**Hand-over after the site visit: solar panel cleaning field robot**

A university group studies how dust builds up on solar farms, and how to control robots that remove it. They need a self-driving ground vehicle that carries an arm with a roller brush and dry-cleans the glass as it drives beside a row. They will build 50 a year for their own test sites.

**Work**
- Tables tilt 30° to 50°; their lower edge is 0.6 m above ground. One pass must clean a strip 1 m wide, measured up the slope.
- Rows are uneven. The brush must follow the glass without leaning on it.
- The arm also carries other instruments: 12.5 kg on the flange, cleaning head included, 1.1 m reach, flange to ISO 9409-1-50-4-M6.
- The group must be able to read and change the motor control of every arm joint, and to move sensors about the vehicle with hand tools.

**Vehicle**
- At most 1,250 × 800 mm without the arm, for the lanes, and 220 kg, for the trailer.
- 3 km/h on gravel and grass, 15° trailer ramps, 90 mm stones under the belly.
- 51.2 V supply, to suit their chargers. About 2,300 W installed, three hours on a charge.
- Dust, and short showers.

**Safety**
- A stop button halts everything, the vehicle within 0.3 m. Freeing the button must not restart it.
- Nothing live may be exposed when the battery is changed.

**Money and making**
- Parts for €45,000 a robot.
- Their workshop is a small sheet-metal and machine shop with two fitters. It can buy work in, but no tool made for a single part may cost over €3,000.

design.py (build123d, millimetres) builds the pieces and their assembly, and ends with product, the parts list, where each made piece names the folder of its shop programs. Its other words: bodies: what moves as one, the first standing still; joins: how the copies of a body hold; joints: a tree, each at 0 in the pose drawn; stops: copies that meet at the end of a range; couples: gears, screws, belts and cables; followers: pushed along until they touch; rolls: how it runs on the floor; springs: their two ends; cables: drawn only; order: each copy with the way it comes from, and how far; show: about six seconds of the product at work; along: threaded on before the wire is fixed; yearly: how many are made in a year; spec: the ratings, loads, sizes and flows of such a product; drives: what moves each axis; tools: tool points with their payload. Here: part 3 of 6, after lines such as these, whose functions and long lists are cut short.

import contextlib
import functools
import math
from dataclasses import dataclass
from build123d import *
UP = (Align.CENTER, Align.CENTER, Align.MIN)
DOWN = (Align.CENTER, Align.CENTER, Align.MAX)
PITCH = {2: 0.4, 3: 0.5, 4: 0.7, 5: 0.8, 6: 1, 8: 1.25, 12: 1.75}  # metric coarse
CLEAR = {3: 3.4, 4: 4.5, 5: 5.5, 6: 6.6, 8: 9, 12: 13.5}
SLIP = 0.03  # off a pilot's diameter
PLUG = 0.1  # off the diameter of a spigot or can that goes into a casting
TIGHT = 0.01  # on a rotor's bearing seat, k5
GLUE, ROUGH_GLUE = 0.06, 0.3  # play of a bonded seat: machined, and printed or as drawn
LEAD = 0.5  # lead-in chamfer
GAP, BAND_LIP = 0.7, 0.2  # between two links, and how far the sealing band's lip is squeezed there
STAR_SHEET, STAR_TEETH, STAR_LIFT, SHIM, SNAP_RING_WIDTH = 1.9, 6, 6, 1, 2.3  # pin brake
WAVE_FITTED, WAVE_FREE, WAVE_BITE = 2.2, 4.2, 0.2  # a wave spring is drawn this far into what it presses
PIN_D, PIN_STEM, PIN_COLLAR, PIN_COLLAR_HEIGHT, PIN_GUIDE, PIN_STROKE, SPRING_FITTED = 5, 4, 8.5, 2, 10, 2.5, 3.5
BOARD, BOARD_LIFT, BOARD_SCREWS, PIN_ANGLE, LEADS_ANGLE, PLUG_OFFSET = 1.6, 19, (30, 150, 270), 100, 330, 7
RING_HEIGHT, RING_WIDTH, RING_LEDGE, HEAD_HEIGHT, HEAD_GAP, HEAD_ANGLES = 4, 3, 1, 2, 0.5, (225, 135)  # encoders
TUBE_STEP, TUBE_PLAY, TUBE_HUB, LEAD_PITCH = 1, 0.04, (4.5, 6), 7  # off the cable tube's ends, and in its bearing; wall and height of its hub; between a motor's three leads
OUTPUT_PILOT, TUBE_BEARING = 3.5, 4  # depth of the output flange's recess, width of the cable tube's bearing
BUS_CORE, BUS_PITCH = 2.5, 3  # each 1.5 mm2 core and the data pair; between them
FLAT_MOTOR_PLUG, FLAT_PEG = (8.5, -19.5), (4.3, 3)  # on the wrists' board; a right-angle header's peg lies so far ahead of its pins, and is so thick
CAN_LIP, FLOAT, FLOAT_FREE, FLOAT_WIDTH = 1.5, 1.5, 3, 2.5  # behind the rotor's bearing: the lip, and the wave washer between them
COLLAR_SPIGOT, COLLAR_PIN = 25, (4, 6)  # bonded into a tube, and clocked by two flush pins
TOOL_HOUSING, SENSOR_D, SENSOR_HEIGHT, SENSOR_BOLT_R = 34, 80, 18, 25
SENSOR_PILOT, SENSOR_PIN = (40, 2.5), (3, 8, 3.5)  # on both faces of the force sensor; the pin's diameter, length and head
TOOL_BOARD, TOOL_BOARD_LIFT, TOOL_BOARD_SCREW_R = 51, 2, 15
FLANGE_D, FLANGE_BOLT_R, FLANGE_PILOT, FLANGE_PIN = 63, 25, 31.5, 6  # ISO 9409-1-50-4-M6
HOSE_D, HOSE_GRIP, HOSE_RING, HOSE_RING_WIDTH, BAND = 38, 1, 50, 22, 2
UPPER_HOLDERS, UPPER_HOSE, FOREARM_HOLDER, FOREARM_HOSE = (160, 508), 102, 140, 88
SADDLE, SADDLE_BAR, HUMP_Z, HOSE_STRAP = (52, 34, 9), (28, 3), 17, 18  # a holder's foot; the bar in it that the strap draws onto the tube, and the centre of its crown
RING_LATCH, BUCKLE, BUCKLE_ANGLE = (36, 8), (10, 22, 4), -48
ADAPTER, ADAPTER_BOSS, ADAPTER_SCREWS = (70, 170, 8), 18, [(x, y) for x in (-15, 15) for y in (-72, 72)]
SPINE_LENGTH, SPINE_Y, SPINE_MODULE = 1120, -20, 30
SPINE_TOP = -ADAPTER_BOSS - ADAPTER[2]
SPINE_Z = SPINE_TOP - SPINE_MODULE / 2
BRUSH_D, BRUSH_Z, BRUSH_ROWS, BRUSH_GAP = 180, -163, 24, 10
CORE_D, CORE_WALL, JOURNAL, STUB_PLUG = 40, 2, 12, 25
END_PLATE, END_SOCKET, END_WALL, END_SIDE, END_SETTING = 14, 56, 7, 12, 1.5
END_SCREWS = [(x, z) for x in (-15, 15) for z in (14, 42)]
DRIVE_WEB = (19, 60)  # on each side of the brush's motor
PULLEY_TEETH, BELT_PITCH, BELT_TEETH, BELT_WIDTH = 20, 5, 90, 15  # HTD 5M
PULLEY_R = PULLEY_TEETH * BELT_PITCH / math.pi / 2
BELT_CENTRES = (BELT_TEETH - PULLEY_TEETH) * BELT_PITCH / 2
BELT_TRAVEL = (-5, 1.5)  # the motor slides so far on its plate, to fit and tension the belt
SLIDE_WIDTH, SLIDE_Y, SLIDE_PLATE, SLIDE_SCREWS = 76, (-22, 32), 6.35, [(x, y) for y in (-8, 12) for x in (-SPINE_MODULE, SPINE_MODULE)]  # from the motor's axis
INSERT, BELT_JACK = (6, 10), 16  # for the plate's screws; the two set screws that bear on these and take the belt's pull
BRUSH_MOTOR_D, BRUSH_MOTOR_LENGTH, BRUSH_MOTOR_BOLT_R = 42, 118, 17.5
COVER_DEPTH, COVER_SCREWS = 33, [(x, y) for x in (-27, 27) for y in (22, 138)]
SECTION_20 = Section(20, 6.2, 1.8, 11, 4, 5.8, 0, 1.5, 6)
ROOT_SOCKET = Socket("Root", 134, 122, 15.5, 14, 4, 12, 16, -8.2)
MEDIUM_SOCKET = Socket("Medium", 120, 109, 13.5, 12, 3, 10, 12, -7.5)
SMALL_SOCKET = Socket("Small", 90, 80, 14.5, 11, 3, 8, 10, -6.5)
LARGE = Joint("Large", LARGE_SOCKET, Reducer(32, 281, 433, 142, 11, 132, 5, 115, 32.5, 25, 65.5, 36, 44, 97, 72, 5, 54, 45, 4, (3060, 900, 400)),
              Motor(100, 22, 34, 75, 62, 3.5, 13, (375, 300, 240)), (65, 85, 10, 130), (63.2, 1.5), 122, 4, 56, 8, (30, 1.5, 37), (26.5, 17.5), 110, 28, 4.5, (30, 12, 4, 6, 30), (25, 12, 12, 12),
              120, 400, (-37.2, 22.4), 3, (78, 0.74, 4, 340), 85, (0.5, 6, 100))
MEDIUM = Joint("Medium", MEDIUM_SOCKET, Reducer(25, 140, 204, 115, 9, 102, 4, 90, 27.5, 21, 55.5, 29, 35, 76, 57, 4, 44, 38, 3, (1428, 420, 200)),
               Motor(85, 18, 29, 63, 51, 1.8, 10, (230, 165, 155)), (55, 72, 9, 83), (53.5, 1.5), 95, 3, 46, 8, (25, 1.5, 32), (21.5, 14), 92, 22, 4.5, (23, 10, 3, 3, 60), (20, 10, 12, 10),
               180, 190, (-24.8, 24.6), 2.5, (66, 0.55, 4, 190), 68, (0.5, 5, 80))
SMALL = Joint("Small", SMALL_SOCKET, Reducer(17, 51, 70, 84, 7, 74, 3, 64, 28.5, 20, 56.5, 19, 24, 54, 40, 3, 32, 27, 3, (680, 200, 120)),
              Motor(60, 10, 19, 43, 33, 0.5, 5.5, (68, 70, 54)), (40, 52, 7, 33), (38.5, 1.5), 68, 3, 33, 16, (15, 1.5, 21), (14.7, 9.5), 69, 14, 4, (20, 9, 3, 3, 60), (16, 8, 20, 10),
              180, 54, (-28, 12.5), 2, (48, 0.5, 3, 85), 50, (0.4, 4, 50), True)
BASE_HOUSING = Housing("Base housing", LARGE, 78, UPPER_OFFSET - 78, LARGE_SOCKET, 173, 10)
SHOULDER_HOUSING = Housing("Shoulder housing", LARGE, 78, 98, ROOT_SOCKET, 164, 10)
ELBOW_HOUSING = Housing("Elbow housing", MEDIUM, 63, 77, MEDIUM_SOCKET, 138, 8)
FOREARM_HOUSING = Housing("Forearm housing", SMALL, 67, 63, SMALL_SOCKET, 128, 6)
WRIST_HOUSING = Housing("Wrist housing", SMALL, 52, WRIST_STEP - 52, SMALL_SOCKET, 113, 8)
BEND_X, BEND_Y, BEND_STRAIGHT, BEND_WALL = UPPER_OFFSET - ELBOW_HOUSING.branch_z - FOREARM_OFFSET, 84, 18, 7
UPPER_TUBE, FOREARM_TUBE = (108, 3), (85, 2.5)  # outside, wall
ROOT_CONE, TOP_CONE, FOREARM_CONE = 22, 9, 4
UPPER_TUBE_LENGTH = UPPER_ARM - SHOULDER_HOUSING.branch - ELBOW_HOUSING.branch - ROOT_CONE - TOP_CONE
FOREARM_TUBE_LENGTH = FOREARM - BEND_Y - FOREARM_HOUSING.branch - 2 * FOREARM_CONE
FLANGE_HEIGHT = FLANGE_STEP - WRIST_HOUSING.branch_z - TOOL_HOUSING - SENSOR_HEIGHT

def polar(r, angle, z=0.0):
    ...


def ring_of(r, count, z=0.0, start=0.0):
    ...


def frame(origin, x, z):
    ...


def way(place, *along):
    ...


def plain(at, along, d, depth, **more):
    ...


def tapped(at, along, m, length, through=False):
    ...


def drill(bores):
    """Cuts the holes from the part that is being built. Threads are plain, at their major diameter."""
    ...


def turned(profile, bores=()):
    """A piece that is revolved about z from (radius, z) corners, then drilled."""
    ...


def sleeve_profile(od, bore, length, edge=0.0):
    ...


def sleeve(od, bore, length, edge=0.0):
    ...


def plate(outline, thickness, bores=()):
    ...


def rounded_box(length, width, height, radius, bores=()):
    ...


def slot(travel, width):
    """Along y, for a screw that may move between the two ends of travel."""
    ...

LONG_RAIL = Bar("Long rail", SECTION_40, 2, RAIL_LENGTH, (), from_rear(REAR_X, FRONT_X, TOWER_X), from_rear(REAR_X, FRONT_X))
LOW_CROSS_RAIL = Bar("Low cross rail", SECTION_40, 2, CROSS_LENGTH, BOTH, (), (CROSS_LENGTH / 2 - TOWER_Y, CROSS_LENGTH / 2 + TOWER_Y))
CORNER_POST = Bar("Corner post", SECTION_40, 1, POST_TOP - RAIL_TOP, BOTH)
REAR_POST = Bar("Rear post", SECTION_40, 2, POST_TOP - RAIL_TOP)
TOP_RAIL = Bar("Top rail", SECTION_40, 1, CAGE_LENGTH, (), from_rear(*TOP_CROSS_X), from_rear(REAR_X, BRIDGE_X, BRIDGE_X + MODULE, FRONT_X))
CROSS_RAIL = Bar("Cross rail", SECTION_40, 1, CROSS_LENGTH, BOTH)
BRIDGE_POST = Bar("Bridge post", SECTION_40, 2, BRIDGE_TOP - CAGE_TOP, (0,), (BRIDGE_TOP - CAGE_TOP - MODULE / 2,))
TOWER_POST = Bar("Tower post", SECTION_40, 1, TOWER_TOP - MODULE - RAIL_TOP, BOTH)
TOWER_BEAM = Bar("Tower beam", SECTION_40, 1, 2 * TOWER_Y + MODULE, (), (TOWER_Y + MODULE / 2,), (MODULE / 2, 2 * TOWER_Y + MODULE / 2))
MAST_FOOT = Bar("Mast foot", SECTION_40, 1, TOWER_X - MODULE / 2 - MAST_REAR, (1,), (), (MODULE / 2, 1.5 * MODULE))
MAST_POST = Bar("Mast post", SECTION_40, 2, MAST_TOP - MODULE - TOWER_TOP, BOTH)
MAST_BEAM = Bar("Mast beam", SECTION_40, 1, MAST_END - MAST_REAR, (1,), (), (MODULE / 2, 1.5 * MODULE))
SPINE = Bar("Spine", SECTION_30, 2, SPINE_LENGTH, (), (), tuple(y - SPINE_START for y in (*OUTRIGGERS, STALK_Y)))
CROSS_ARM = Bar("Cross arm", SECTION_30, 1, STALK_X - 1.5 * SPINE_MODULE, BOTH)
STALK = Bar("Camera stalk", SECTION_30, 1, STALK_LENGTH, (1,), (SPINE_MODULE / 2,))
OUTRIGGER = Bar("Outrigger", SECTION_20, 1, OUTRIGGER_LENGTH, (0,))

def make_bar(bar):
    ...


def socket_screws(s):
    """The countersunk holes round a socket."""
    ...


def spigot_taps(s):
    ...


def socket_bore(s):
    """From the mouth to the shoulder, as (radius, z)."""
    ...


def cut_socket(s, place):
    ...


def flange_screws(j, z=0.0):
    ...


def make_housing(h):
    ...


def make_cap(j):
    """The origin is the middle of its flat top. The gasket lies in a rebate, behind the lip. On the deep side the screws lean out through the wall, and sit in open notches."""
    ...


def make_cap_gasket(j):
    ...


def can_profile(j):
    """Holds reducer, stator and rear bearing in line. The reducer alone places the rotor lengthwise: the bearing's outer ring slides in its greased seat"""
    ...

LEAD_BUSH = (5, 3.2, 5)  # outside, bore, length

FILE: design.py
def lead_angles(j):
    return [LEADS_ANGLE + k * math.degrees(LEAD_PITCH / j.pin_r) for k in (-1, 0, 1)]


def lead_ports(j):
    """The leads come straight out of the can's rear, and pass the housing's bore ahead of it."""
    return [plain(polar(j.pin_r, a, j.rear), (0, 0, -1), LEAD_BUSH[0], j.rear - j.floor_z + 1, through=False, pointed=True) for a in lead_angles(j)]


def make_lead_bush():
    return sleeve(LEAD_BUSH[0] + 0.3, *LEAD_BUSH[1:])


def can_holes(j):
    return ([plain(p, (0, 0, 1), CLEAR[j.reducer.screw], j.can_flange) for p in flange_screws(j)]
            + [tapped(polar(j.post_r, a, j.rear), (0, 0, -1), 3, 5.5) for a in BOARD_SCREWS]
            + [plain(polar(j.pin_r, PIN_ANGLE, j.rear), (0, 0, -1), PIN_D, j.rear - j.floor_z + 1, ream=True, through=False, pointed=True)] + lead_ports(j))


def make_motor_can(j):
    return turned(can_profile(j), can_holes(j))


def shaft_profile(j, groove=True):
    """From the reducer's input face. It has a seat for the encoder's ring in its mouth, and one for the cable tube's bearing in its floor"""
    g, m, z0 = j.reducer, j.motor, j.input_end
    seat, rotor, bore = (j.bearing[0] + TIGHT) / 2, (m.bore - GLUE) / 2, j.tube[0] / 2 + 0.5
    collar, clip, end = j.stack_z + m.stack + 2 - z0, j.clip_z - z0, j.shaft_end - z0
    ring, race, low = j.shaft_bore / 2 + RING_LEDGE, (j.tube[2] - TIGHT) / 2, j.shaft_floor - TUBE_BEARING
    notch = [(seat, clip), (j.snap_ring[0] / 2, clip), (j.snap_ring[0] / 2, clip + j.snap_ring[1] + 0.1), (seat, clip + j.snap_ring[1] + 0.1)] if groove else []
    return [(bore, -2.5), ((g.bore - SLIP) / 2 - 0.3, -2.5), ((g.bore - SLIP) / 2, -2.2), ((g.bore - SLIP) / 2, 0), (rotor - LEAD, 0), (rotor, LEAD), (rotor, collar), (seat + 1.2, collar),
            (seat + 1.2, j.floor_z - z0), (seat, j.floor_z - z0), *notch, (seat, end - LEAD), (seat - LEAD, end), (ring + 0.3, end), (ring, end - 0.3), (ring, end - RING_HEIGHT),
            (j.shaft_bore / 2, end - RING_HEIGHT), (j.shaft_bore / 2, j.shaft_floor), (race + 0.3, j.shaft_floor), (race, j.shaft_floor - 0.3), (race, low), (race - 0.8, low), (race - 0.8, low - LEAD), (bore, low - LEAD)]


def shaft_holes(j):
    return [plain(p, (0, 0, 1), CLEAR[j.reducer.in_screw], j.shaft_floor) for p in ring_of(j.reducer.in_pcd / 2, 6)]


def make_rotor_shaft(j):
    return turned(shaft_profile(j), shaft_holes(j))


def brake_spacer_profile(j):
    return sleeve_profile(j.bearing[0] + 3.5, j.bearing[0] + 0.2, FLOAT + CAN_LIP + STAR_LIFT)


def make_brake_spacer(j):
    return turned(brake_spacer_profile(j))


def star_outline(j):
    tip = j.pin_r - PIN_STEM / 2 - 0.6
    with BuildSketch() as star:
        Circle(tip)
        with BuildSketch(mode=Mode.SUBTRACT):
            Circle(tip + 1)
            Circle(j.pin_r - PIN_COLLAR / 2 - 1, mode=Mode.SUBTRACT)
            with PolarLocations(tip, STAR_TEETH):
                Rectangle(12, 6, mode=Mode.SUBTRACT)
        Circle(j.bearing[0] / 2 + 0.15, mode=Mode.SUBTRACT)
    return star.sketch


def make_brake_star(j):
    """Held by friction, greased (0.15), and shimmed on the bench to slip at 350, 170 and 55 N m of the joint, within a tenth.
    That is over what weight and payload ask at full reach, and under the reducers' peak of 433, 204 and 70"""
    return plate(star_outline(j), STAR_SHEET)


def wave_ring(outside, bore, thickness, waves, fitted):
    """One turn, with a gap."""
    swing, stations = (fitted + WAVE_BITE - thickness) / 2, 8 * waves
    with BuildPart() as spring:
        for k in range(stations):
            with BuildSketch(Plane.XZ.rotated((0, 0, 360 * k / stations))):
                with Locations(((outside + bore) / 4, thickness / 2 + swing * (1 + math.sin(k * math.pi / 4)))):
                    Rectangle((outside - bore) / 2, thickness)
        loft()
    return spring.part


def make_wave_spring(j):
    outside, thickness, waves, _ = j.wave
    return wave_ring(outside, j.bearing[0] + 0.6, thickness, waves, WAVE_FITTED)


def make_bearing_washer(j):
    outside = j.bearing[1] - 0.5
    return wave_ring(outside, outside - 2 * FLOAT_WIDTH, *j.preload[:2], FLOAT)


def make_shim_ring(j):
    return sleeve(j.shim, j.bearing[0] + 0.2, SHIM)


PIN_TOP = BOARD_LIFT - 4
PIN_PLAY = 0.04
SPRING_OD, SPRING_WIRE, SPRING_COILS, SPRING_FREE = 6.2, 0.4, 4, 7  # 1.2 N as drawn, 0.3 N with the pin up


def pin_profile(stock=0.0):
    r, stem, collar = (PIN_D - PIN_PLAY) / 2 + stock, PIN_STEM / 2, SPRING_FITTED + PIN_COLLAR_HEIGHT
    return [(0, -PIN_GUIDE), (r - 0.3, -PIN_GUIDE), (r, 0.3 - PIN_GUIDE), (r, SPRING_FITTED), (PIN_COLLAR / 2, SPRING_FITTED), (PIN_COLLAR / 2, collar), (stem + 0.5, collar), (stem, collar + 0.5), (stem, PIN_TOP - 0.3), (stem - 0.3, PIN_TOP), (0, PIN_TOP)]


def make_brake_pin():
    """Hardened. Drawn released: the spring lifts its collar into the star when the solenoid lets go, which is under 150 rpm (0.005 J in the star)."""
    return turned(pin_profile())


def make_brake_spring():
    return sleeve(SPRING_OD, SPRING_OD - 2 * SPRING_WIRE, SPRING_FITTED)


# The 12 V coil is pulled in from the 48 V bus for 50 ms, while the motor eases the star off the pin, and then held at a quarter duty.
# Hot, it gives 0.9 N at the start of its stroke against the spring's 0.3, and 2.9 N held against 1.2.
SOLENOID, ARMATURE, ARMATURE_D = (11, 12), (1, 8), 5  # outside and length; from and to


def make_solenoid():
    low, top, bore = ARMATURE[0], ARMATURE[1] + PIN_STROKE, ARMATURE_D / 2 + 0.1
    return turned([(1.1, 0), (SOLENOID[0] / 2, 0), (SOLENOID[0] / 2, SOLENOID[1]), (0, SOLENOID[1]), (0, top), (bore, top), (bore, low), (1.1, low)])


def make_plunger():
    tip = PIN_TOP - BOARD_LIFT - BOARD
    return turned([(0, tip), (1, tip), (1, ARMATURE[0]), (ARMATURE_D / 2, ARMATURE[0]), (ARMATURE_D / 2, ARMATURE[1]), (0, ARMATURE[1])])


def encoder_rings(j):
    """Outside and bore of the motor's ring and of the output's."""
    return (j.shaft_bore + 2 * RING_LEDGE - GLUE, j.shaft_bore - 2 * RING_WIDTH), (2 * j.tracks[1] + RING_WIDTH, j.tube_seat)


def make_encoder_ring(d, bore):
    return sleeve(d, bore, RING_HEIGHT)


def make_tube_bearing(j):
    return sleeve(j.tube[2], j.tube[0], TUBE_BEARING, 0.2)


def make_read_head():
    return rounded_box(RING_WIDTH, 6, HEAD_HEIGHT, 0.3)


def board_holes(j):
    """Place and diameter."""
    return [(polar(j.post_r, a), 3.2) for a in BOARD_SCREWS] + [(polar(j.pin_r, PIN_ANGLE), 3), (Vector(0, 0), j.board_bore)]


def board_plugs(j):
    """Where the bus comes in, where it goes on, and where the motor's leads land. A right-angle header has its front pins there, and opens toward +x"""
    if j.flat_plugs:
        return Vector(j.plugs[0], 0), Vector(j.plugs[1], 0), Vector(FLAT_MOTOR_PLUG)
    leads = max(j.board / 2, min(j.can, j.motor.od + 10) / 2) - 4.1 * j.lead
    return Vector(j.plugs[0], 0), Vector(j.plugs[1], PLUG_OFFSET), polar(leads, LEADS_ANGLE)


def make_driver_board(j):
    pegs = [(at + Vector(FLAT_PEG[0], 0), FLAT_PEG[1]) for at in board_plugs(j) if j.flat_plugs]
    with BuildPart() as board:
        Cylinder(j.board / 2, BOARD, align=UP)
        drill([plain(p, (0, 0, 1), d, BOARD) for p, d in board_holes(j) + pegs])
    return board.part


def output_flange_profile(j):
    """Piloted and bolted on the reducer's output; its rim is the spigot that the next link holds. z is that of the socket."""
    g, s = j.reducer, j.socket
    rim, hub, pilot, mouth = (s.bore - PLUG) / 2, j.tube_seat / 2 + TUBE_HUB[0], (g.out_d + SLIP) / 2, j.out_face + OUTPUT_PILOT
    return [(j.tube_seat / 2, j.tube_z), (hub, j.tube_z), (hub, -s.depth), (rim - 1, -s.depth), (rim, 1 - s.depth), (rim, -GAP), (g.body / 2 + 1, -GAP), (g.body / 2 + 1, mouth),
            (pilot + 0.3, mouth), (pilot, mouth - 0.3), (pilot, j.out_face), (g.shaft / 2 + 1, j.out_face), (g.shaft / 2 + 1, j.out_face - 1.5), (j.tube_seat / 2, j.out_face - 1.5)]


def tube_grub(j):
    """Holds the cable tube; its key passes between two of the flange's screws."""
    return tapped(polar(j.tube_seat / 2 + TUBE_HUB[0], 15, j.tube_z + TUBE_HUB[1] / 2), polar(-1, 15), 3, TUBE_HUB[0] + 0.5, True)


def output_flange_holes(j):
    return [plain(p, (0, 0, 1), CLEAR[j.reducer.out_screw], j.socket.depth + j.out_face) for p in ring_of(j.reducer.out_pcd / 2, 12, -j.socket.depth)]


def make_output_flange(j):
    return turned(output_flange_profile(j), output_flange_holes(j) + spigot_taps(j.socket) + [tube_grub(j)])


def cable_tube_length(j):
    return j.seat + j.shaft_end - j.tube_z


def cable_tube_profile(j, play=TUBE_PLAY):
    """Its two shoulders place it in the output flange, and place the encoder's ring."""
    r, seat, bore, low, length = (j.tube[0] - play) / 2, (j.tube_seat - SLIP) / 2, j.tube[0] / 2 - j.tube[1], j.out_face - 1.5 - j.tube_z, cable_tube_length(j)
    return [(bore, 0), (seat - 0.3, 0), (seat, 0.3), (seat, low), (r, low), (r, length - RING_HEIGHT), (seat, length - RING_HEIGHT), (seat, length - 0.3), (seat - 0.3, length), (bore, length)]


def make_cable_tube(j):
    """Lines the spinning bore, and brings the output's angle to the board. With its set screw loose it draws out backward, ring and all"""
    return turned(cable_tube_profile(j))


def collar_profile(s, tube, cone):
    """Joins a tube to a socket: the spigot lies below z = 0, the tube starts at z = cone."""
    rim, plug, inside = (s.bore - PLUG) / 2, tube[0] / 2 - tube[1] - ROUGH_GLUE / 2, tube[0] / 2 - tube[1] - 3.5
    ring = min(s.bore / 2 - s.length, inside) - 2
    return [(ring + 1, -s.depth), (rim - 1, -s.depth), (rim, 1 - s.depth), (rim, 0), (s.d / 2 - 0.5, 0), (s.d / 2 - 0.5, 2), (tube[0] / 2, cone), (plug, cone), (plug, cone + COLLAR_SPIGOT - 1),
            (plug - 1, cone + COLLAR_SPIGOT), (inside, cone + COLLAR_SPIGOT), (inside, inside - ring), (ring, 0), (ring, 1 - s.depth)]


COLLARS = {"Root collar": (ROOT_SOCKET, UPPER_TUBE, ROOT_CONE), "Elbow collar": (MEDIUM_SOCKET, UPPER_TUBE, TOP_CONE), "Forearm collar": (SMALL_SOCKET, FOREARM_TUBE, FOREARM_CONE)}


def pin_holes(r, z, wall):
    return [plain(polar(r, a, z), polar(-1, a), COLLAR_PIN[0], wall, ream=True) for a in (90, 270)]


def collar_holes(s, tube, cone):
    return spigot_taps(s) + pin_holes(tube[0] / 2 - tube[1], cone + COLLAR_SPIGOT / 2, 4)


def make_collar(s, tube, cone):
    return turned(collar_profile(s, tube, cone), collar_holes(s, tube, cone))


def tube_holes(tube, length):
    """Both ends are reamed in one jig, which sets the link's two axes parallel."""
    return [h for z in (COLLAR_SPIGOT / 2, length - COLLAR_SPIGOT / 2) for h in pin_holes(tube[0] / 2, z, tube[1] + 0.5)]


def make_arm_tube(tube, length):
    return turned(sleeve_profile(tube[0], tube[0] - 2 * tube[1], length), tube_holes(tube, length))


def make_upper_arm_tube():
    return make_arm_tube(UPPER_TUBE, UPPER_TUBE_LENGTH)


def make_forearm_tube():
    return make_arm_tube(FOREARM_TUBE, FOREARM_TUBE_LENGTH)


BEND_SOCKETS = ((MEDIUM_SOCKET, frame((BEND_X, 0, 0), (0, 1, 0), (1, 0, 0))), (SMALL_SOCKET, frame((0, BEND_Y, 0), (1, 0, 0), (0, 1, 0))))

def bend_body(wall, past):
    """The elbow's quarter bend, narrowing from the joint to the forearm; with wall, the room inside it."""
    big, small, x0, y0 = MEDIUM_SOCKET.d / 2 - 0.5, SMALL_SOCKET.d / 2, BEND_X - BEND_STRAIGHT, BEND_Y - BEND_STRAIGHT
    with BuildPart() as body:
        for angle in range(0, 91, 15):
            sin, cos = math.sin(math.radians(angle)), math.cos(math.radians(angle))
            inner, outer = Vector(x0 - (x0 - small) * sin, y0 - (y0 - big) * cos), Vector(x0 - (x0 + small) * sin, y0 - (y0 + big) * cos)
            across = (inner - outer).normalized()
            with BuildSketch(Plane(origin=(inner + outer) / 2, x_dir=across, z_dir=across.cross(Vector(0, 0, 1)))):
                Circle((inner - outer).length / 2 - wall)
        loft()
        for (_, place), r in zip(BEND_SOCKETS, (big, small)):
            with Locations(place * Pos(0, 0, -BEND_STRAIGHT)):
                Cylinder(r - wall, BEND_STRAIGHT - GAP + past, align=UP)
    return body.part


def make_elbow_bend():
    with BuildPart() as bend:
        add(bend_body(0, 0))
        add(bend_body(BEND_WALL, 5), mode=Mode.SUBTRACT)
        for s, place in BEND_SOCKETS:
            cut_socket(s, place)
    return bend.part


TOOL_FLOOR, SPIGOT_R, SPIGOT = 5, (SENSOR_PILOT[0] - SLIP) / 2, SENSOR_PILOT[1]
TOOL_HOUSING_PROFILE = [(8, -TOOL_HOUSING - SPIGOT), (SPIGOT_R - 0.3, -TOOL_HOUSING - SPIGOT), (SPIGOT_R, 0.3 - TOOL_HOUSING - SPIGOT), (SPIGOT_R, -TOOL_HOUSING),
                        (SMALL_SOCKET.d / 2 - 3, -TOOL_HOUSING), (SMALL_SOCKET.d / 2, 3 - TOOL_HOUSING), (SMALL_SOCKET.d / 2, -SMALL_SOCKET.band), (SMALL_SOCKET.rebate / 2, -SMALL_SOCKET.band),
                        (SMALL_SOCKET.rebate / 2, -GAP), *socket_bore(SMALL_SOCKET), (SMALL_SOCKET.bore / 2 - 3, -SMALL_SOCKET.depth), (SMALL_SOCKET.bore / 2 - 3, TOOL_FLOOR - TOOL_HOUSING), (8, TOOL_FLOOR - TOOL_HOUSING)]
TOOL_SOCKET = tapped((0, SMALL_SOCKET.d / 2, -22), (0, -1, 0), 8, 9, True)
SENSOR_SCREWS = [plain(p, (0, 0, -1), CLEAR[4], TOOL_FLOOR) for p in ring_of(SENSOR_BOLT_R + 5, 6, TOOL_FLOOR - TOOL_HOUSING)]
TOOL_BOARD_TAPS = [tapped(p, (0, 0, -1), 3, TOOL_FLOOR + SPIGOT, True) for p in ring_of(TOOL_BOARD_SCREW_R, 2, TOOL_FLOOR - TOOL_HOUSING)]
HOUSING_PIN = plain((0, -SENSOR_BOLT_R - 5, -TOOL_HOUSING), (0, 0, 1), SENSOR_PIN[0], TOOL_FLOOR, ream=True)
FLANGE_BACK_PIN = plain((0, -SENSOR_BOLT_R, FLANGE_HEIGHT), (0, 0, -1), SENSOR_PIN[0], 5.5, ream=True, through=False)
TOOL_HOUSING_HOLES = socket_screws(SMALL_SOCKET) + SENSOR_SCREWS + TOOL_BOARD_TAPS + [TOOL_SOCKET, HOUSING_PIN]
SENSOR_TAPS = ([tapped(p, (0, 0, -1), 4, 8) for p in ring_of(SENSOR_BOLT_R + 5, 6)] + [tapped(p, (0, 0, 1), 4, 8) for p in ring_of(SENSOR_BOLT_R, 4, -SENSOR_HEIGHT, 22.5)])


def make_tool_housing():
    return turned(TOOL_HOUSING_PROFILE, TOOL_HOUSING_HOLES)


def make_force_sensor():
    r, pilot, recess = SENSOR_D / 2, SENSOR_PILOT[0] / 2, SPIGOT + LEAD
    pins = [plain((0, h.at.Y, z), -h.along, SENSOR_PIN[0] + SLIP, SENSOR_PIN[1] / 2) for h, z in ((HOUSING_PIN, 0), (FLANGE_BACK_PIN, -SENSOR_HEIGHT))]
    return turned([(0, -recess), (pilot, -recess), (pilot, 0), (r, 0), (r, -7), (r - 1, -7), (r - 1, -9), (r, -9), (r, 4 - SENSOR_HEIGHT), (r - 4, -SENSOR_HEIGHT),
                   (pilot, -SENSOR_HEIGHT), (pilot, recess - SENSOR_HEIGHT), (0, recess - SENSOR_HEIGHT)], SENSOR_TAPS + pins)


TOOL_BOARD_Z = TOOL_FLOOR - TOOL_HOUSING + TOOL_BOARD_LIFT
TOOL_BOARD_HOLES = [(p, 3.2) for p in ring_of(TOOL_BOARD_SCREW_R, 2)]
TOOL_BUS_HOLES = [(p, 2.2) for p in ring_of(BUS_PITCH, 2, 0, 90)]  # the bus's two cores are soldered in these
TOOL_DATA_X, SENSOR_LEAD_X, TOOL_PLUG_Y = -4.5, 4.5, 18.5  # pads of the bus's data pair and of the sensor's lead, and the socket's plug


def make_tool_board():
    """Makes 24 V of the bus's 48 for the force sensor, and gives the tool's socket a fuse and a data line of its own"""
    with BuildPart() as board:
        Cylinder(TOOL_BOARD / 2, BOARD, align=UP)
        drill([plain(p, (0, 0, 1), d, BOARD) for p, d in TOOL_BOARD_HOLES + TOOL_BUS_HOLES])
    return board.part


BUS_GRIP, BUS_GRIP_Z, BUS_GRIP_SQUEEZE = 6, -9, 0.6  # its length, where it sits in the last cable tube, and how much wider it is than the bore


def make_bus_grommet():
    """Grips the bus's three strands, so that their twist stays off the tool board's solder joints"""
    with BuildPart() as grommet:
        Cylinder((SMALL.tube[0] + BUS_GRIP_SQUEEZE) / 2 - SMALL.tube[1], BUS_GRIP, align=UP)
        with BuildSketch():
            SlotCenterToCenter(2 * BUS_PITCH, BUS_CORE, rotation=90)
        extrude(amount=BUS_GRIP, mode=Mode.SUBTRACT)
    return grommet.part


SOCKET_NOSE = (2, 9)  # its outer thread, from and to


def make_tool_socket():
    collar, end = SOCKET_NOSE
    return turned([(0, -8), (4, -8), (4, 0), (5, 0), (5, collar), (4, collar), (4, end), (2.8, end), (2.8, 4), (0, 4)])


def make_tool_socket_cap():
    mouth, end = SOCKET_NOSE[0] + 1, SOCKET_NOSE[1]
    return turned([(4, mouth), (5.5, mouth), (5.5, end + 1), (4.5, end + 2), (0, end + 2), (0, end), (4, end)])


FLANGE_PROFILE = [(FLANGE_PILOT / 2 + LEAD, 0), (FLANGE_D / 2 - LEAD, 0), (FLANGE_D / 2, LEAD), (FLANGE_D / 2, FLANGE_HEIGHT), (SPIGOT_R, FLANGE_HEIGHT), (SPIGOT_R, FLANGE_HEIGHT + SPIGOT - 0.3),
                  (SPIGOT_R - 0.3, FLANGE_HEIGHT + SPIGOT), (10, FLANGE_HEIGHT + SPIGOT), (10, 6), (FLANGE_PILOT / 2, 6), (FLANGE_PILOT / 2, LEAD)]
FLANGE_TAPS = [tapped(p, (0, 0, 1), 6, FLANGE_HEIGHT, True) for p in ring_of(FLANGE_BOLT_R, 4, 0, 45)]
FLANGE_DOWEL = plain((0, FLANGE_BOLT_R, 0), (0, 0, 1), FLANGE_PIN, 7, ream=True, through=False)
FLANGE_SCREW_SEAT = 4.5
FLANGE_SCREWS = ring_of(SENSOR_BOLT_R, 4, 0, 22.5)
FLANGE_HOLES = FLANGE_TAPS + [FLANGE_DOWEL] + [plain(p, (0, 0, 1), d, depth, through=d < 5) for p in FLANGE_SCREWS for d, depth in ((7.5, FLANGE_SCREW_SEAT), (CLEAR[4], FLANGE_HEIGHT))]


def make_tool_flange():
    """Its face is z = 0."""
    return turned(FLANGE_PROFILE, FLANGE_HOLES + [FLANGE_BACK_PIN])


def hose_ring(height):
    """The hose runs along y, so high above z = 0, and is squeezed through."""
    top = height + HOSE_RING / 2 + 2
    with BuildPart() as ring:
        with BuildSketch(Plane.XZ):
            with Locations((0, height)):
                Circle(HOSE_RING / 2)
                RectangleRounded(HOSE_RING + 14, 12, 2)
            with Locations((0, top)):
                RectangleRounded(*RING_LATCH, 2, align=(Align.CENTER, Align.MAX))
            Rectangle(22, height, align=(Align.CENTER, Align.MIN))
            with Locations((0, height)):
                Circle((HOSE_D - HOSE_GRIP) / 2, mode=Mode.SUBTRACT)
        extrude(amount=HOSE_RING_WIDTH / 2, both=True)
        drill([plain(p, (0, 0, -1), 5, 2) for p in ring_of(RING_LATCH[0] / 3, 2, top)])
    return ring.part


def strap_outline(tube, grow):
    """The strap's way round its tube and over the holder's bar, so far outside them."""
    r = tube / 2 + grow
    crown = r + SADDLE_BAR[1] - HUMP_Z
    slant = math.degrees(math.asin((r - crown) / HUMP_Z))
    flank = [polar(r, slant), Vector(0, HUMP_Z) + polar(crown, slant)]
    with BuildSketch() as outline:
        with BuildLine():
            back = [Vector(-p.X, p.Y) for p in flank]
            Line(*flank)
            ThreePointArc(flank[1], (0, HUMP_Z + crown), back[1])
            Line(*back)
            ThreePointArc(back[0], (0, -r), flank[0])
        make_face()
    return outline.sketch


def make_hose_holder(tube, offset):
    """Sits on a tube whose axis is y. The strap is threaded through a closed slot of its saddle, and draws the bar under it onto the tube."""
    top = tube / 2 + SADDLE[2]
    with BuildSketch() as bar:
        add(strap_outline(tube, 0))
        Rectangle(SADDLE_BAR[0], 2 * tube, mode=Mode.INTERSECT)
    with BuildPart() as holder:
        add(hose_ring(offset))
        Box(*SADDLE[:2], top, align=UP)
        with BuildSketch(Plane.XZ):
            Polygon((-SADDLE[0] / 2, top), (SADDLE[0] / 2, top), (12, offset - HOSE_D / 2 - 1), (-12, offset - HOSE_D / 2 - 1), align=None)
        extrude(amount=HOSE_RING_WIDTH / 2, both=True)
        with BuildSketch(Plane.XZ):
            add(strap_outline(tube, BAND + 0.8))
            add(bar.sketch, mode=Mode.SUBTRACT)
        extrude(amount=HOSE_STRAP / 2 + 0.5, both=True, mode=Mode.SUBTRACT)
        with Locations(Rot(90, 0, 0)):
            Cylinder(tube / 2, SADDLE[1], mode=Mode.SUBTRACT)
    return holder.part


def make_strap(tube):
    """With the buckle through which it is drawn tight."""
    with BuildPart() as strap:
        with BuildSketch(Plane.XZ):
            add(strap_outline(tube, BAND))
            add(strap_outline(tube, 0), mode=Mode.SUBTRACT)
        extrude(amount=HOSE_STRAP / 2, both=True)
        with Locations(Rot(0, BUCKLE_ANGLE, 0) * Pos(0, 0, (tube + BAND) / 2)):
            Box(*BUCKLE, align=UP)
    return strap.part


POST_HEIGHT, PAD_HEIGHT, CLAMP_HEIGHT, CLAMP_FOOT, CLAMP_SCREWS, END_CLAMP_SCREWS = 36, 10, 30, 4, 36, 78


def clamp_pilots(height):
    return [plain((0, s * CLAMP_SCREWS / 2, height), (0, 0, -1), 2.8, PAD_HEIGHT) for s in (-1, 1)]


def make_hose_pad():
    return turned([(0, 0), (31, 0), (31, 3), (27, PAD_HEIGHT), (0, PAD_HEIGHT)], clamp_pilots(PAD_HEIGHT))


def make_hose_post():
    with BuildPart() as post:
        add(turned([(0, 0), (40, 0), (40, 14), (27, 21), (27, POST_HEIGHT), (0, POST_HEIGHT)]))
        drill(clamp_pilots(POST_HEIGHT) + [plain((0, 0, 0), (0, 0, 1), 24, POST_HEIGHT - 4)])
    return post.part


def hose_clamp(along):
    """A ring on a flat foot, with two screws in line with the hose or across it."""
    step, d = (CLAMP_SCREWS, 3.9) if along else (END_CLAMP_SCREWS, CLEAR[5])
    with BuildPart() as clamp:
        add(hose_ring(CLAMP_HEIGHT))
        add(rounded_box(*((24, step + 11) if along else (step + 13, HOSE_RING_WIDTH)), CLAMP_FOOT, 4))
        drill([plain(p, (0, 0, 1), d, CLAMP_FOOT) for p in ring_of(step / 2, 2, 0, 90 * along)])
    return clamp.part


HOSE_RUN = UPPER_HOLDERS[1] - UPPER_HOLDERS[0] + HOSE_RING_WIDTH


def make_corrugated_hose():
    ribs, r = 30, HOSE_D / 2
    step = HOSE_RUN / ribs
    wave = [(radius, (k + at) * step) for k in range(ribs) for radius, at in ((r, 0), (r, 0.55), (r - 3, 0.7), (r - 3, 0.85))]
    return turned([(r - 4.5, 0), *wave, (r, HOSE_RUN), (r - 4.5, HOSE_RUN)])


# ================================================================ head
ADAPTER_HEIGHT, ADAPTER_PILOT, ADAPTER_SEAT = -SPINE_TOP, 5, 16
ADAPTER_HOLES = ([plain(h.at + Vector(0, 0, SPINE_TOP), (0, 0, 1), d, depth, through=d < 7) for h in FLANGE_TAPS for d, depth in ((11, ADAPTER_HEIGHT - ADAPTER_SEAT), (CLEAR[6], ADAPTER_HEIGHT))]
                 + [plain((x, y, SPINE_TOP), (0, 0, 1), CLEAR[6], ADAPTER[2]) for x, y in ADAPTER_SCREWS])
ADAPTER_DOWEL = plain(FLANGE_DOWEL.at, (0, 0, -1), FLANGE_PIN, 9, ream=True, through=False)
ADAPTER_CORNER = 8


def make_flange_adapter():
    with BuildPart() as adapter:
        with Locations((0, 0, SPINE_TOP)):
            add(rounded_box(*ADAPTER, ADAPTER_CORNER))
        Cylinder(FLANGE_D / 2, ADAPTER_BOSS, align=DOWN)
        Cylinder((FLANGE_PILOT - SLIP) / 2, ADAPTER_PILOT, align=UP)
        chamfer(adapter.edges().sort_by(Axis.Z)[-1], LEAD)
        drill(ADAPTER_HOLES + [ADAPTER_DOWEL])
    return adapter.part


SPINE_OFFSET = SPINE_Z - BRUSH_Z
BRUSH_BEARING = (JOURNAL, 28, 8)  # 6001, sealed
MOTOR_SEAT, MOTOR_PILOT = SLIDE_PLATE - END_PLATE, 17  # z of the motor's face
SLIDE_SINKS = [plain(p, (0, 0, 1), CLEAR[4], SLIDE_PLATE, sink=9.4) for p in ring_of(BRUSH_MOTOR_BOLT_R, 4, 0, 45)]
SLIDE_TAPS = [tapped((x, SLIDE_Y[1], SLIDE_PLATE / 2), (0, -1, 0), 4, SLIDE_Y[1] - y + BELT_TRAVEL[0], True) for x, y in SLIDE_SCREWS[2:]]


def motor_slide_outline():
    with BuildSketch() as outline:
        with Locations((0, sum(SLIDE_Y) / 2)):
            RectangleRounded(SLIDE_WIDTH, SLIDE_Y[1] - SLIDE_Y[0], 3)
        Circle(MOTOR_PILOT / 2 + 0.3, mode=Mode.SUBTRACT)
        with Locations(*SLIDE_SCREWS):
            add(slot((-BELT_TRAVEL[1], -BELT_TRAVEL[0]), CLEAR[5]), mode=Mode.SUBTRACT)
    return outline.sketch


def make_motor_slide():
    """Carries the brush's motor in a pocket of the housing; its four screws lie beside the belt's cover."""
    return plate(motor_slide_outline(), SLIDE_PLATE, SLIDE_SINKS + SLIDE_TAPS)


def end_outline(driven):
    half, block = SPINE_MODULE + END_SIDE, SPINE_MODULE / 2 + END_WALL
    top = BELT_CENTRES + SLIDE_Y[1] if driven else SPINE_OFFSET + block
    with BuildSketch() as outline:
        Polygon((-half * (0.8 if driven else 0.55), -28), (half * (0.8 if driven else 0.55), -28), (half, SPINE_OFFSET - block - 10), (half, top), (-half, top), (-half, SPINE_OFFSET - block - 10), align=None)
        fillet(outline.vertices().group_by(Axis.Y)[0], 14)
        fillet(outline.vertices().group_by(Axis.Y)[-1], 4)
    return outline.sketch


def make_end_housing(driven):
    """The brush turns about z, and the spine ends at z = 0; the plate lies below it. It slides on the spine until its bearing meets the stub's shoulder."""
    with BuildPart() as housing:
        extrude(end_outline(driven), amount=-END_PLATE)
        with BuildSketch():
            with Locations((0, SPINE_OFFSET + SPINE_MODULE / 2 + END_WALL)):
                RectangleRounded(2 * (SPINE_MODULE + END_SIDE), SPINE_MODULE + END_WALL + END_SIDE, 4, align=(Align.CENTER, Align.MAX))
        extrude(amount=END_SOCKET)
        with BuildSketch(Plane.XY.offset(-END_SETTING)):
            with Locations((0, SPINE_OFFSET)):
                RectangleRounded(2 * SPINE_MODULE + 0.8, SPINE_MODULE + 1, 1)
            with Locations((0, SPINE_OFFSET + SPINE_MODULE / 2)):  # the screws draw the spine against this pad
                Rectangle(2 * SPINE_MODULE - 8, 1, align=(Align.CENTER, Align.MIN), mode=Mode.SUBTRACT)
        extrude(amount=END_SOCKET + END_SETTING, mode=Mode.SUBTRACT)
        holes = [plain((x, SPINE_OFFSET + SPINE_MODULE / 2 + END_WALL, z), (0, -1, 0), d, depth) for x, z in END_SCREWS for d, depth in ((CLEAR[5], END_WALL + 0.5), (10.5, 3))]
        holes += [plain((0, 0, 0), (0, 0, -1), BRUSH_BEARING[1] + ROUGH_GLUE, BRUSH_BEARING[2]), plain((0, 0, 0), (0, 0, -1), BRUSH_BEARING[1] - 5, END_PLATE if driven else END_PLATE - 2)]
        if driven:
            with BuildSketch():  # cheeks that shield the motor
                with Locations((0, BELT_CENTRES + 3)):
                    with GridLocations(2 * SPINE_MODULE, 0, 2, 1):
                        RectangleRounded(12, 36, 3)
            extrude(amount=END_SOCKET + 14)
            with BuildSketch():  # webs that lead the belt's pull from the cheeks into the spine's socket
                with Locations(*[(s * (SPINE_MODULE + END_SIDE - DRIVE_WEB[0] / 2), SPINE_OFFSET + SPINE_MODULE / 2 + 1) for s in (-1, 1)]):
                    Rectangle(*DRIVE_WEB, align=(Align.CENTER, Align.MIN))
            extrude(amount=END_SOCKET)
            with BuildSketch():
                with Locations((0, BELT_CENTRES)):
                    add(slot(BELT_TRAVEL, BRUSH_MOTOR_D + 1))
            extrude(amount=-END_PLATE, mode=Mode.SUBTRACT)
            with Locations((0, BELT_CENTRES + SLIDE_Y[0] + BELT_TRAVEL[0], -END_PLATE)):
                Box(SLIDE_WIDTH + 1, 80, SLIDE_PLATE, align=(Align.CENTER, Align.MIN, Align.MIN), mode=Mode.SUBTRACT)
            holes += [plain((x, BELT_CENTRES + y, MOTOR_SEAT), (0, 0, 1), INSERT[0], INSERT[1] + 1) for x, y in SLIDE_SCREWS]
            holes += [plain((x, y, -END_PLATE), (0, 0, 1), 2.7, 11) for x, y in COVER_SCREWS]
        drill(holes)
    return housing.part


def make_belt_cover():
    """Its rim lies on z = 0."""
    with BuildPart() as cover:
        with BuildSketch():
            with Locations((0, BELT_CENTRES / 2)):
                SlotCenterToCenter(BELT_CENTRES, 45, rotation=90)
        extrude(amount=-COVER_DEPTH)
        chamfer(cover.faces().sort_by(Axis.Z)[0].edges(), 2)
        with BuildSketch():
            with Locations(*[(0, y) for y in {y for _, y in COVER_SCREWS}]):
                SlotCenterToCenter(2 * COVER_SCREWS[-1][0], 12)
        extrude(amount=-3)
        with BuildSketch():
            with Locations((0, BELT_CENTRES / 2)):
                SlotCenterToCenter(BELT_CENTRES, 40, rotation=90)
        extrude(amount=2.5 - COVER_DEPTH, mode=Mode.SUBTRACT)
        drill([plain((x, y, 0), (0, 0, -1), 3.9, 3) for x, y in COVER_SCREWS])
    return cover.part


BRUSH_LENGTH = SPINE_LENGTH - 2 * BRUSH_GAP
STUB_SHOULDER = BRUSH_GAP - 2  # where the core tube ends
STUB_PIN_Z = STUB_SHOULDER + STUB_PLUG / 2
STUB_PIN = plain((CORE_D / 2, 0, STUB_PIN_Z), (-1, 0, 0), 5, CORE_D, ream=True)
STUB_END = {True: -END_PLATE - COVER_DEPTH + 5, False: -BRUSH_BEARING[2] - 2}
FLAT_DEPTH = 1


def stub_profile(driven):
    """z = 0 is the shoulder at the bearing"""
    r, plug, end = (JOURNAL - SLIP) / 2, CORE_D / 2 - CORE_WALL - ROUGH_GLUE / 2, STUB_END[driven]
    return [(0, end), (r - LEAD, end), (r, end + LEAD), (r, 0), (r + 2, 0), (r + 2, STUB_SHOULDER - 3), (CORE_D / 2 - LEAD, STUB_SHOULDER - 3), (CORE_D / 2 - LEAD, STUB_SHOULDER), (plug, STUB_SHOULDER),
            (plug, STUB_SHOULDER + STUB_PLUG - 1), (plug - 1, STUB_SHOULDER + STUB_PLUG), (0, STUB_SHOULDER + STUB_PLUG)]


def make_stub_shaft(driven):
    with BuildPart() as stub:
        add(turned(stub_profile(driven), [STUB_PIN]))
        if driven:  # a flat for the pulley's set screw
            with Locations((JOURNAL / 2 - FLAT_DEPTH, 0, -END_PLATE)):
                Box(5, JOURNAL, COVER_DEPTH, align=(Align.MIN, Align.CENTER, Align.MAX), mode=Mode.SUBTRACT)
    return stub.part


CORE_LENGTH = SPINE_LENGTH - 2 * STUB_SHOULDER
CORE_HOLES = [plain((CORE_D / 2, 0, z), (-1, 0, 0), STUB_PIN.d, CORE_D) for z in (STUB_PLUG / 2, CORE_LENGTH - STUB_PLUG / 2)]


def make_core_tube():
    return turned(sleeve_profile(CORE_D, CORE_D - 2 * CORE_WALL, CORE_LENGTH), CORE_HOLES)


def make_brush():
    with BuildPart() as brush:
        with BuildSketch():
            Polygon(*[polar(r, (k + at) * 360 / BRUSH_ROWS) for k in range(BRUSH_ROWS) for r, at in ((BRUSH_D / 2, 0), (BRUSH_D / 2, 0.7), (BRUSH_D / 2 - 3, 0.85))], align=None)
            Circle((CORE_D + ROUGH_GLUE) / 2, mode=Mode.SUBTRACT)
        extrude(amount=BRUSH_LENGTH)
    return brush.part


PULLEY_HUB, PULLEY_OD = 8, 2 * PULLEY_R - 1.14
BELT_Z = PULLEY_HUB + 1.5


def pulley_grub(bore):
    return tapped((12, 0, PULLEY_HUB / 2), (-1, 0, 0), 4, 13 - bore / 2, True)


def make_pulley(bore, flanged):
    """Only the motor's has flanges: the belt slides onto the other from the side."""
    with BuildPart() as pulley:
        with BuildSketch(Plane.XY.offset(PULLEY_HUB)):
            Circle(PULLEY_OD / 2)
            with PolarLocations(PULLEY_OD / 2 - 0.5, PULLEY_TEETH):
                Circle(1.55, mode=Mode.SUBTRACT)
        extrude(amount=BELT_WIDTH + 3)
        Cylinder(12, PULLEY_HUB, align=UP)
        if flanged:
            with Locations((0, 0, PULLEY_HUB), (0, 0, PULLEY_HUB + BELT_WIDTH + 2)):
                Cylinder(PULLEY_R + 2, 1, align=UP)
        Hole(bore / 2)
        drill([pulley_grub(bore)])
    return pulley.part


def make_belt():
    with BuildPart() as belt:
        with BuildSketch():
            with Locations((0, BELT_CENTRES / 2)):
                SlotCenterToCenter(BELT_CENTRES, PULLEY_OD + 3.4, rotation=90)
                SlotCenterToCenter(BELT_CENTRES, PULLEY_OD, rotation=90, mode=Mode.SUBTRACT)
        extrude(amount=BELT_WIDTH)
    return belt.part


BRUSH_MOTOR_TAPS = [tapped(p, (0, 0, 1), 4, 8) for p in ring_of(BRUSH_MOTOR_BOLT_R, 4, 0, 45)]
BRUSH_MOTOR_SHAFT = 10


def make_brush_motor_case():
    r, bore = BRUSH_MOTOR_D / 2, BRUSH_MOTOR_SHAFT / 2 + 0.1
    return turned([(bore, -2), (MOTOR_PILOT / 2, -2), (MOTOR_PILOT / 2, 0), (r, 0), (r, 44), (r - 1, 45), (r, 46), (r, BRUSH_MOTOR_LENGTH - 2), (r - 2, BRUSH_MOTOR_LENGTH), (0, BRUSH_MOTOR_LENGTH), (0, 16), (bore, 16)], BRUSH_MOTOR_TAPS)


def make_brush_motor_shaft():
    with BuildPart() as shaft:
        with Locations((0, 0, 15.9)):
            Cylinder(BRUSH_MOTOR_SHAFT / 2, 50, align=DOWN)
        with Locations((BRUSH_MOTOR_SHAFT / 2 - FLAT_DEPTH, 0, -SLIDE_PLATE)):
            Box(5, JOURNAL, COVER_DEPTH, align=(Align.MIN, Align.CENTER, Align.MAX), mode=Mode.SUBTRACT)
    return shaft.part


RANGE_X, RANGE_D, RANGE_LENGTH, RANGE_DROP = 38, 18, 32, 32
RANGE_WALL, RANGE_SCREWS = 5, [(x, 0, SECTION_20.module / 2) for x in (-42, -18)]


def make_sensor_housing():
    """Slips over an outrigger, whose end is x = 0; the sensor looks along -z."""
    with BuildPart() as housing:
        for x, width, top, low in ((-52, 30, 15, -15), (-8, 30, 15, -15), (14, 52, 17, -RANGE_DROP), (58, 52, 17, -RANGE_DROP), (66, 40, 11, 8 - RANGE_DROP)):
            with BuildSketch(Plane.YZ.offset(x)):
                with Locations((0, (top + low) / 2)):
                    RectangleRounded(width, top - low, 3)
        loft(ruled=True)
        with Locations((0, 0, SECTION_20.module / 2)):
            Box(60, SECTION_20.module + 0.5, SECTION_20.module + 0.5, align=(Align.MAX, Align.CENTER, Align.MAX), mode=Mode.SUBTRACT)
        with Locations((RANGE_X, 0, 8 - RANGE_DROP)):  # room for the sensor's lead
            Box(38, 45, RANGE_DROP + 5, align=UP, mode=Mode.SUBTRACT)
        drill([plain((RANGE_X, 0, -RANGE_DROP), (0, 0, 1), RANGE_D + ROUGH_GLUE, RANGE_LENGTH), plain((RANGE_X, 0, 0), (0, 0, 1), 6, 20)]
              + [plain(p, (0, 0, 1), CLEAR[4], RANGE_WALL) for p in RANGE_SCREWS])
    return housing.part


def make_range_sensor():
    return turned([(0, 0), (7, 0), (7, -2), (12, -2), (12, 0), (RANGE_D / 2, 0.01), (RANGE_D / 2, RANGE_LENGTH - 8), (0, RANGE_LENGTH - 8)])


CAMERA_BOX, CAMERA_LID, CAMERA_Z, CAMERA_D, CAMERA_SEAT = (66, 58, 46), 12, 22, 42, 11
CAMERA_FLOOR, CAMERA_ROOM, CAMERA_PORT = 5, (33, 50), 32  # for the plug and the fingers on its ring
CAMERA_LID_SCREWS, CAMERA_LID_SEAT, CAMERA_SCREW_X, CAMERA_SCREW_SEAT = [(-17, -16), (-17, 16)], 4, 14, 6
CAMERA_TAPS = [tapped(p, (-p.X, 0, 0), 4, 8) for p in ring_of(CAMERA_D / 2, 2, CAMERA_SCREW_X)]
M12_THREAD, M12_RING, M12_BODY, M12_BEND, M12_ARM = (12, 8.5), (20, 5.5), 19, 17.5, 29  # angled M12 plug, IEC 61076-2-101


def camera_shell(*levels):
    """Lofted through (z, length, width, x of the middle)."""
    with BuildPart() as shell:
        for z, length, width, x in levels:
            with BuildSketch(Plane.XY.offset(z)):
                with Locations((x, 0)):
                    RectangleRounded(length, width, 4)
        loft(ruled=True)
    return shell.part


def make_camera_housing():
    """Slips over the stalk, whose end is z = 0; the camera looks along +x. The plug's room is open under the lid, and drains on its low side."""
    length, width, top = CAMERA_BOX
    with BuildPart() as housing:
        add(camera_shell((-34, 42, 42, 0), (-8, length, width, 4), (top, length, width, 4)))
        Box(SPINE_MODULE + 0.5, SPINE_MODULE + 0.5, 40, align=DOWN, mode=Mode.SUBTRACT)
        with BuildSketch(Plane.XY.offset(CAMERA_FLOOR)):
            with Locations((CAMERA_SEAT - 3, 0)):
                Rectangle(*CAMERA_ROOM, align=(Align.MAX, Align.CENTER))
            Rectangle(CAMERA_SEAT, M12_RING[0] + 2, align=(Align.MIN, Align.CENTER))
            with Locations(*[(x - 5.5, y + math.copysign(5.5, y)) for x, y in CAMERA_LID_SCREWS]):
                RectangleRounded(20, 20, 4, mode=Mode.SUBTRACT)
        extrude(amount=top, mode=Mode.SUBTRACT)
        drill([plain((0, 0, 0), (0, 0, 1), CLEAR[8], CAMERA_FLOOR), plain((0, 0, CAMERA_FLOOR + 2.5), (0, -1, 0), 4, width),
               plain((CAMERA_SEAT, 0, CAMERA_Z), (1, 0, 0), CAMERA_D + ROUGH_GLUE, 30), plain((0, 0, CAMERA_Z), (1, 0, 0), CAMERA_PORT, 20)]
              + [plain((x, y, top), (0, 0, -1), 2.8, 11) for x, y in CAMERA_LID_SCREWS]
              + [plain((CAMERA_SEAT + CAMERA_SCREW_X, s * y, CAMERA_Z), (0, s, 0), d, width) for s in (-1, 1) for y, d in ((0, CLEAR[4]), (CAMERA_D / 2 + CAMERA_SCREW_SEAT, 8.5))])
    return housing.part


def make_camera_lid():
    """Its slot lets it drop over the lead once that is plugged in."""
    plug = CAMERA_SEAT - M12_BEND
    with BuildPart() as lid:
        add(camera_shell((0, *CAMERA_BOX[:2], 4), (CAMERA_LID, 46, 44, -2)))
        with BuildSketch():
            with Locations(Location((plug, 0), 90)):
                add(slot((0, CAMERA_BOX[0]), 4.5))
        extrude(amount=CAMERA_LID, mode=Mode.SUBTRACT)
        drill([plain((plug, 0, 0), (0, 0, 1), M12_BODY + 3, CAMERA_LID - 4)] + [plain((x, y, z), (0, 0, 1), d, CAMERA_LID) for x, y in CAMERA_LID_SCREWS for z, d in ((0, 3.9), (CAMERA_LID_SEAT, 7.2))])
    return lid.part


def make_camera():
    """Its socket is sunk in its back."""
    r, (socket, reach) = CAMERA_D / 2, M12_THREAD
    return turned([(0, reach + 1), (socket / 2, reach + 1), (socket / 2, 0), (r, 0), (r, 36), (r - 2, 38), (r - 5, 38), (r - 9, 33), (5, 35), (0, 35)], CAMERA_TAPS)


def make_camera_plug():
    """Its ring seats on z = 0, and the lead leaves along +x."""
    with BuildPart() as plug:
        Cylinder(M12_THREAD[0] / 2, M12_THREAD[1], align=DOWN)
        Cylinder(M12_RING[0] / 2, M12_RING[1], align=UP)
        Cylinder(M12_BODY / 2, M12_BEND + M12_BODY / 2, align=UP)
        with Locations(Location((0, 0, M12_BEND), (0, 90, 0))):
            Cylinder(M12_BODY / 2 - 1, M12_ARM, align=UP)
    return plug.part


# ================================================================ the pieces of each family
def make_long_rail():
    return make_bar(LONG_RAIL)


def make_low_cross_rail():
    return make_bar(LOW_CROSS_RAIL)


def make_corner_post():
    return make_bar(CORNER_POST)


def make_top_rail():
    return make_bar(TOP_RAIL)


def make_cross_rail():
    return make_bar(CROSS_RAIL)


def make_rear_post():
    return make_bar(REAR_POST)


def make_bridge_post():
    return make_bar(BRIDGE_POST)


def make_tower_post():
    return make_bar(TOWER_POST)


def make_tower_beam():
    return make_bar(TOWER_BEAM)


def make_mast_foot():
    return make_bar(MAST_FOOT)


def make_mast_post():
    return make_bar(MAST_POST)


def make_mast_beam():
    return make_bar(MAST_BEAM)


def make_base_housing():
    return make_housing(BASE_HOUSING)


def make_large_motor_can():
    return make_motor_can(LARGE)


def make_large_rotor_shaft():
    return make_rotor_shaft(LARGE)


def make_large_brake_spacer():
    return make_brake_spacer(LARGE)


def make_large_brake_star():
    return make_brake_star(LARGE)


def make_large_output_flange():
    return make_output_flange(LARGE)


def make_large_cable_tube():
    return make_cable_tube(LARGE)


def make_large_driver_board():
    return make_driver_board(LARGE)


def make_large_cap_gasket():
    return make_cap_gasket(LARGE)


def make_large_cap():
    return make_cap(LARGE)


def make_shoulder_housing():
    return make_housing(SHOULDER_HOUSING)


def make_root_collar():
    return make_collar(*COLLARS["Root collar"])


def make_elbow_collar():
    return make_collar(*COLLARS["Elbow collar"])


def make_elbow_housing():
    return make_housing(ELBOW_HOUSING)


def make_medium_motor_can():
    return make_motor_can(MEDIUM)


def make_medium_rotor_shaft():
    return make_rotor_shaft(MEDIUM)


def make_medium_brake_spacer():
    return make_brake_spacer(MEDIUM)


def make_medium_brake_star():
    return make_brake_star(MEDIUM)


def make_medium_output_flange():
    return make_output_flange(MEDIUM)


def make_medium_cable_tube():
    return make_cable_tube(MEDIUM)


def make_medium_driver_board():
    return make_driver_board(MEDIUM)


def make_medium_cap_gasket():
    return make_cap_gasket(MEDIUM)


def make_medium_cap():
    return make_cap(MEDIUM)


def make_forearm_collar():
    return make_collar(*COLLARS["Forearm collar"])


def make_forearm_housing():
    return make_housing(FOREARM_HOUSING)


def make_small_motor_can():
    return make_motor_can(SMALL)


def make_small_rotor_shaft():
    return make_rotor_shaft(SMALL)


def make_small_brake_spacer():
    return make_brake_spacer(SMALL)


def make_small_brake_star():
    return make_brake_star(SMALL)


def make_small_output_flange():
    return make_output_flange(SMALL)


def make_small_cable_tube():
    return make_cable_tube(SMALL)


def make_small_driver_board():
    return make_driver_board(SMALL)


def make_small_cap_gasket():
    return make_cap_gasket(SMALL)


def make_small_cap():
    return make_cap(SMALL)


def make_wrist_housing():
    return make_housing(WRIST_HOUSING)


def make_spine():
    return make_bar(SPINE)


def make_cross_arm():
    return make_bar(CROSS_ARM)


def make_camera_stalk():
    return make_bar(STALK)


def make_outrigger():
    return make_bar(OUTRIGGER)


def make_drive_housing():
    return make_end_housing(True)


def make_drive_stub():
    return make_stub_shaft(True)


def make_idle_stub():
    return make_stub_shaft(False)


def make_idle_housing():
    return make_end_housing(False)


def make_upper_hose_holder():
    return make_hose_holder(UPPER_TUBE[0], UPPER_HOSE)


def make_forearm_hose_holder():
    return make_hose_holder(FOREARM_TUBE[0], FOREARM_HOSE)


def make_hose_clamp():
    return hose_clamp(True)


def make_hose_end_clamp():
    return hose_clamp(False)

# ================================================================ the list of pieces, where each copy lies, and the order of assembly
PIECES, PLACES, BODIES, ORDER = {}, {}, {"chassis": []}, [[]]
JOINS, JOINTS, COUPLES, DRIVES, STOPS, FOLLOWERS, SPRINGS = [], [], [], [], [], [], []
X, Y, Z = Vector(1, 0, 0), Vector(0, 1, 0), Vector(0, 0, 1)
FLIP = Rot(180, 0, 0)
SHEET_ALLOY, BAR_ALLOY, SECTION_ALLOY, CAST_ALLOY = "aluminium 5052-H32", "aluminium 6061-T6", "aluminium 6063-T6", "aluminium A356"
BLACK, GREY, BLUE, JOINT_GREY = "black paint", "#70757b plastic", "#84b6e0 plastic", "#6a6d72 paint"
SCREW_NAMES = {"ISO4762": "Cap screw", "ISO7380": "Button screw", "ISO10642": "Sunk screw", "ISO4017": "Bolt", "ISO4026": "Set screw", "TAPPING": "Tapping screw"}
SCREW_STEELS = {"ISO4762": "steel, class 12.9", "ISO10642": "steel, class 10.9", "ISO4017": "steel, class 8.8", "ISO4026": "steel, 45H"}  # zinc flake; the others are stainless
# Every machine screw goes in with medium thread locker, which also seals those in the tub. The reducers' faces are degreased.


def xyz(v):
    return [round(c, 6) + 0.0 for c in Vector(v)]


def made(material, finish, *names):
    for name in names:
        PIECES[name] = {"folder": name.lower().replace(" ", "_").replace("-", "_"), "material": material, "finish": finish}


def bought(name, sold_as, finish=None, material=None, grams=None, taps=(), threads=(), **more):
    threads = [*threads, *[{"male": False, "d": b.tap, "pitch": PITCH[b.tap], "from": xyz(b.at), "to": xyz(b.at + b.along * b.thread)} for b in taps]]
    entry = {"bought": sold_as, "finish": finish, "material": material, "grams": grams, "threads": threads, **more}
    PIECES[name] = {key: value for key, value in entry.items() if value}


def fine_thread(male, d, z0, z1):
    return [{"male": male, "d": d, "pitch": 1, "from": [0, 0, z0], "to": [0, 0, z1]}]


def lay(name, place, body="chassis"):
    """One more copy of a piece; gives the copy's name."""
    PLACES.setdefault(name, []).append(place)
    label = f"{name}-{len(PLACES[name])}"
    BODIES.setdefault(body, []).append(label)
    return label


def put(labels, source=None, travel=0, **more):
    ORDER[-1].append({"put": [labels] if isinstance(labels, str) else labels, **({"from": xyz(source), "travel": round(travel)} if source is not None else {}), **more})
    return labels


def mount(name, place, body="chassis", source=None, travel=0, **more):
    return put(lay(name, place, body), source, travel, **more)


def join(how, label, *others):
    JOINS.extend([label, other, how] for other in others)


@contextlib.contextmanager
def aside(name, source, travel):
    """What is mounted within is built on the bench, then brought in as one."""
    ORDER.append([])
    yield
    steps = ORDER.pop()
    ORDER[-1].append({"group": name, "steps": steps})
    put("@" + name, source, travel)


def along_axes(name, places, body, travel):
    """Copies that each come in along their own z; those that share it go in one step."""
    steps = {}
    for place in places:
        steps.setdefault(tuple(xyz(way(place))), []).append(lay(name, place, body))
    return [label for source, labels in steps.items() for label in put(labels, source, travel)]
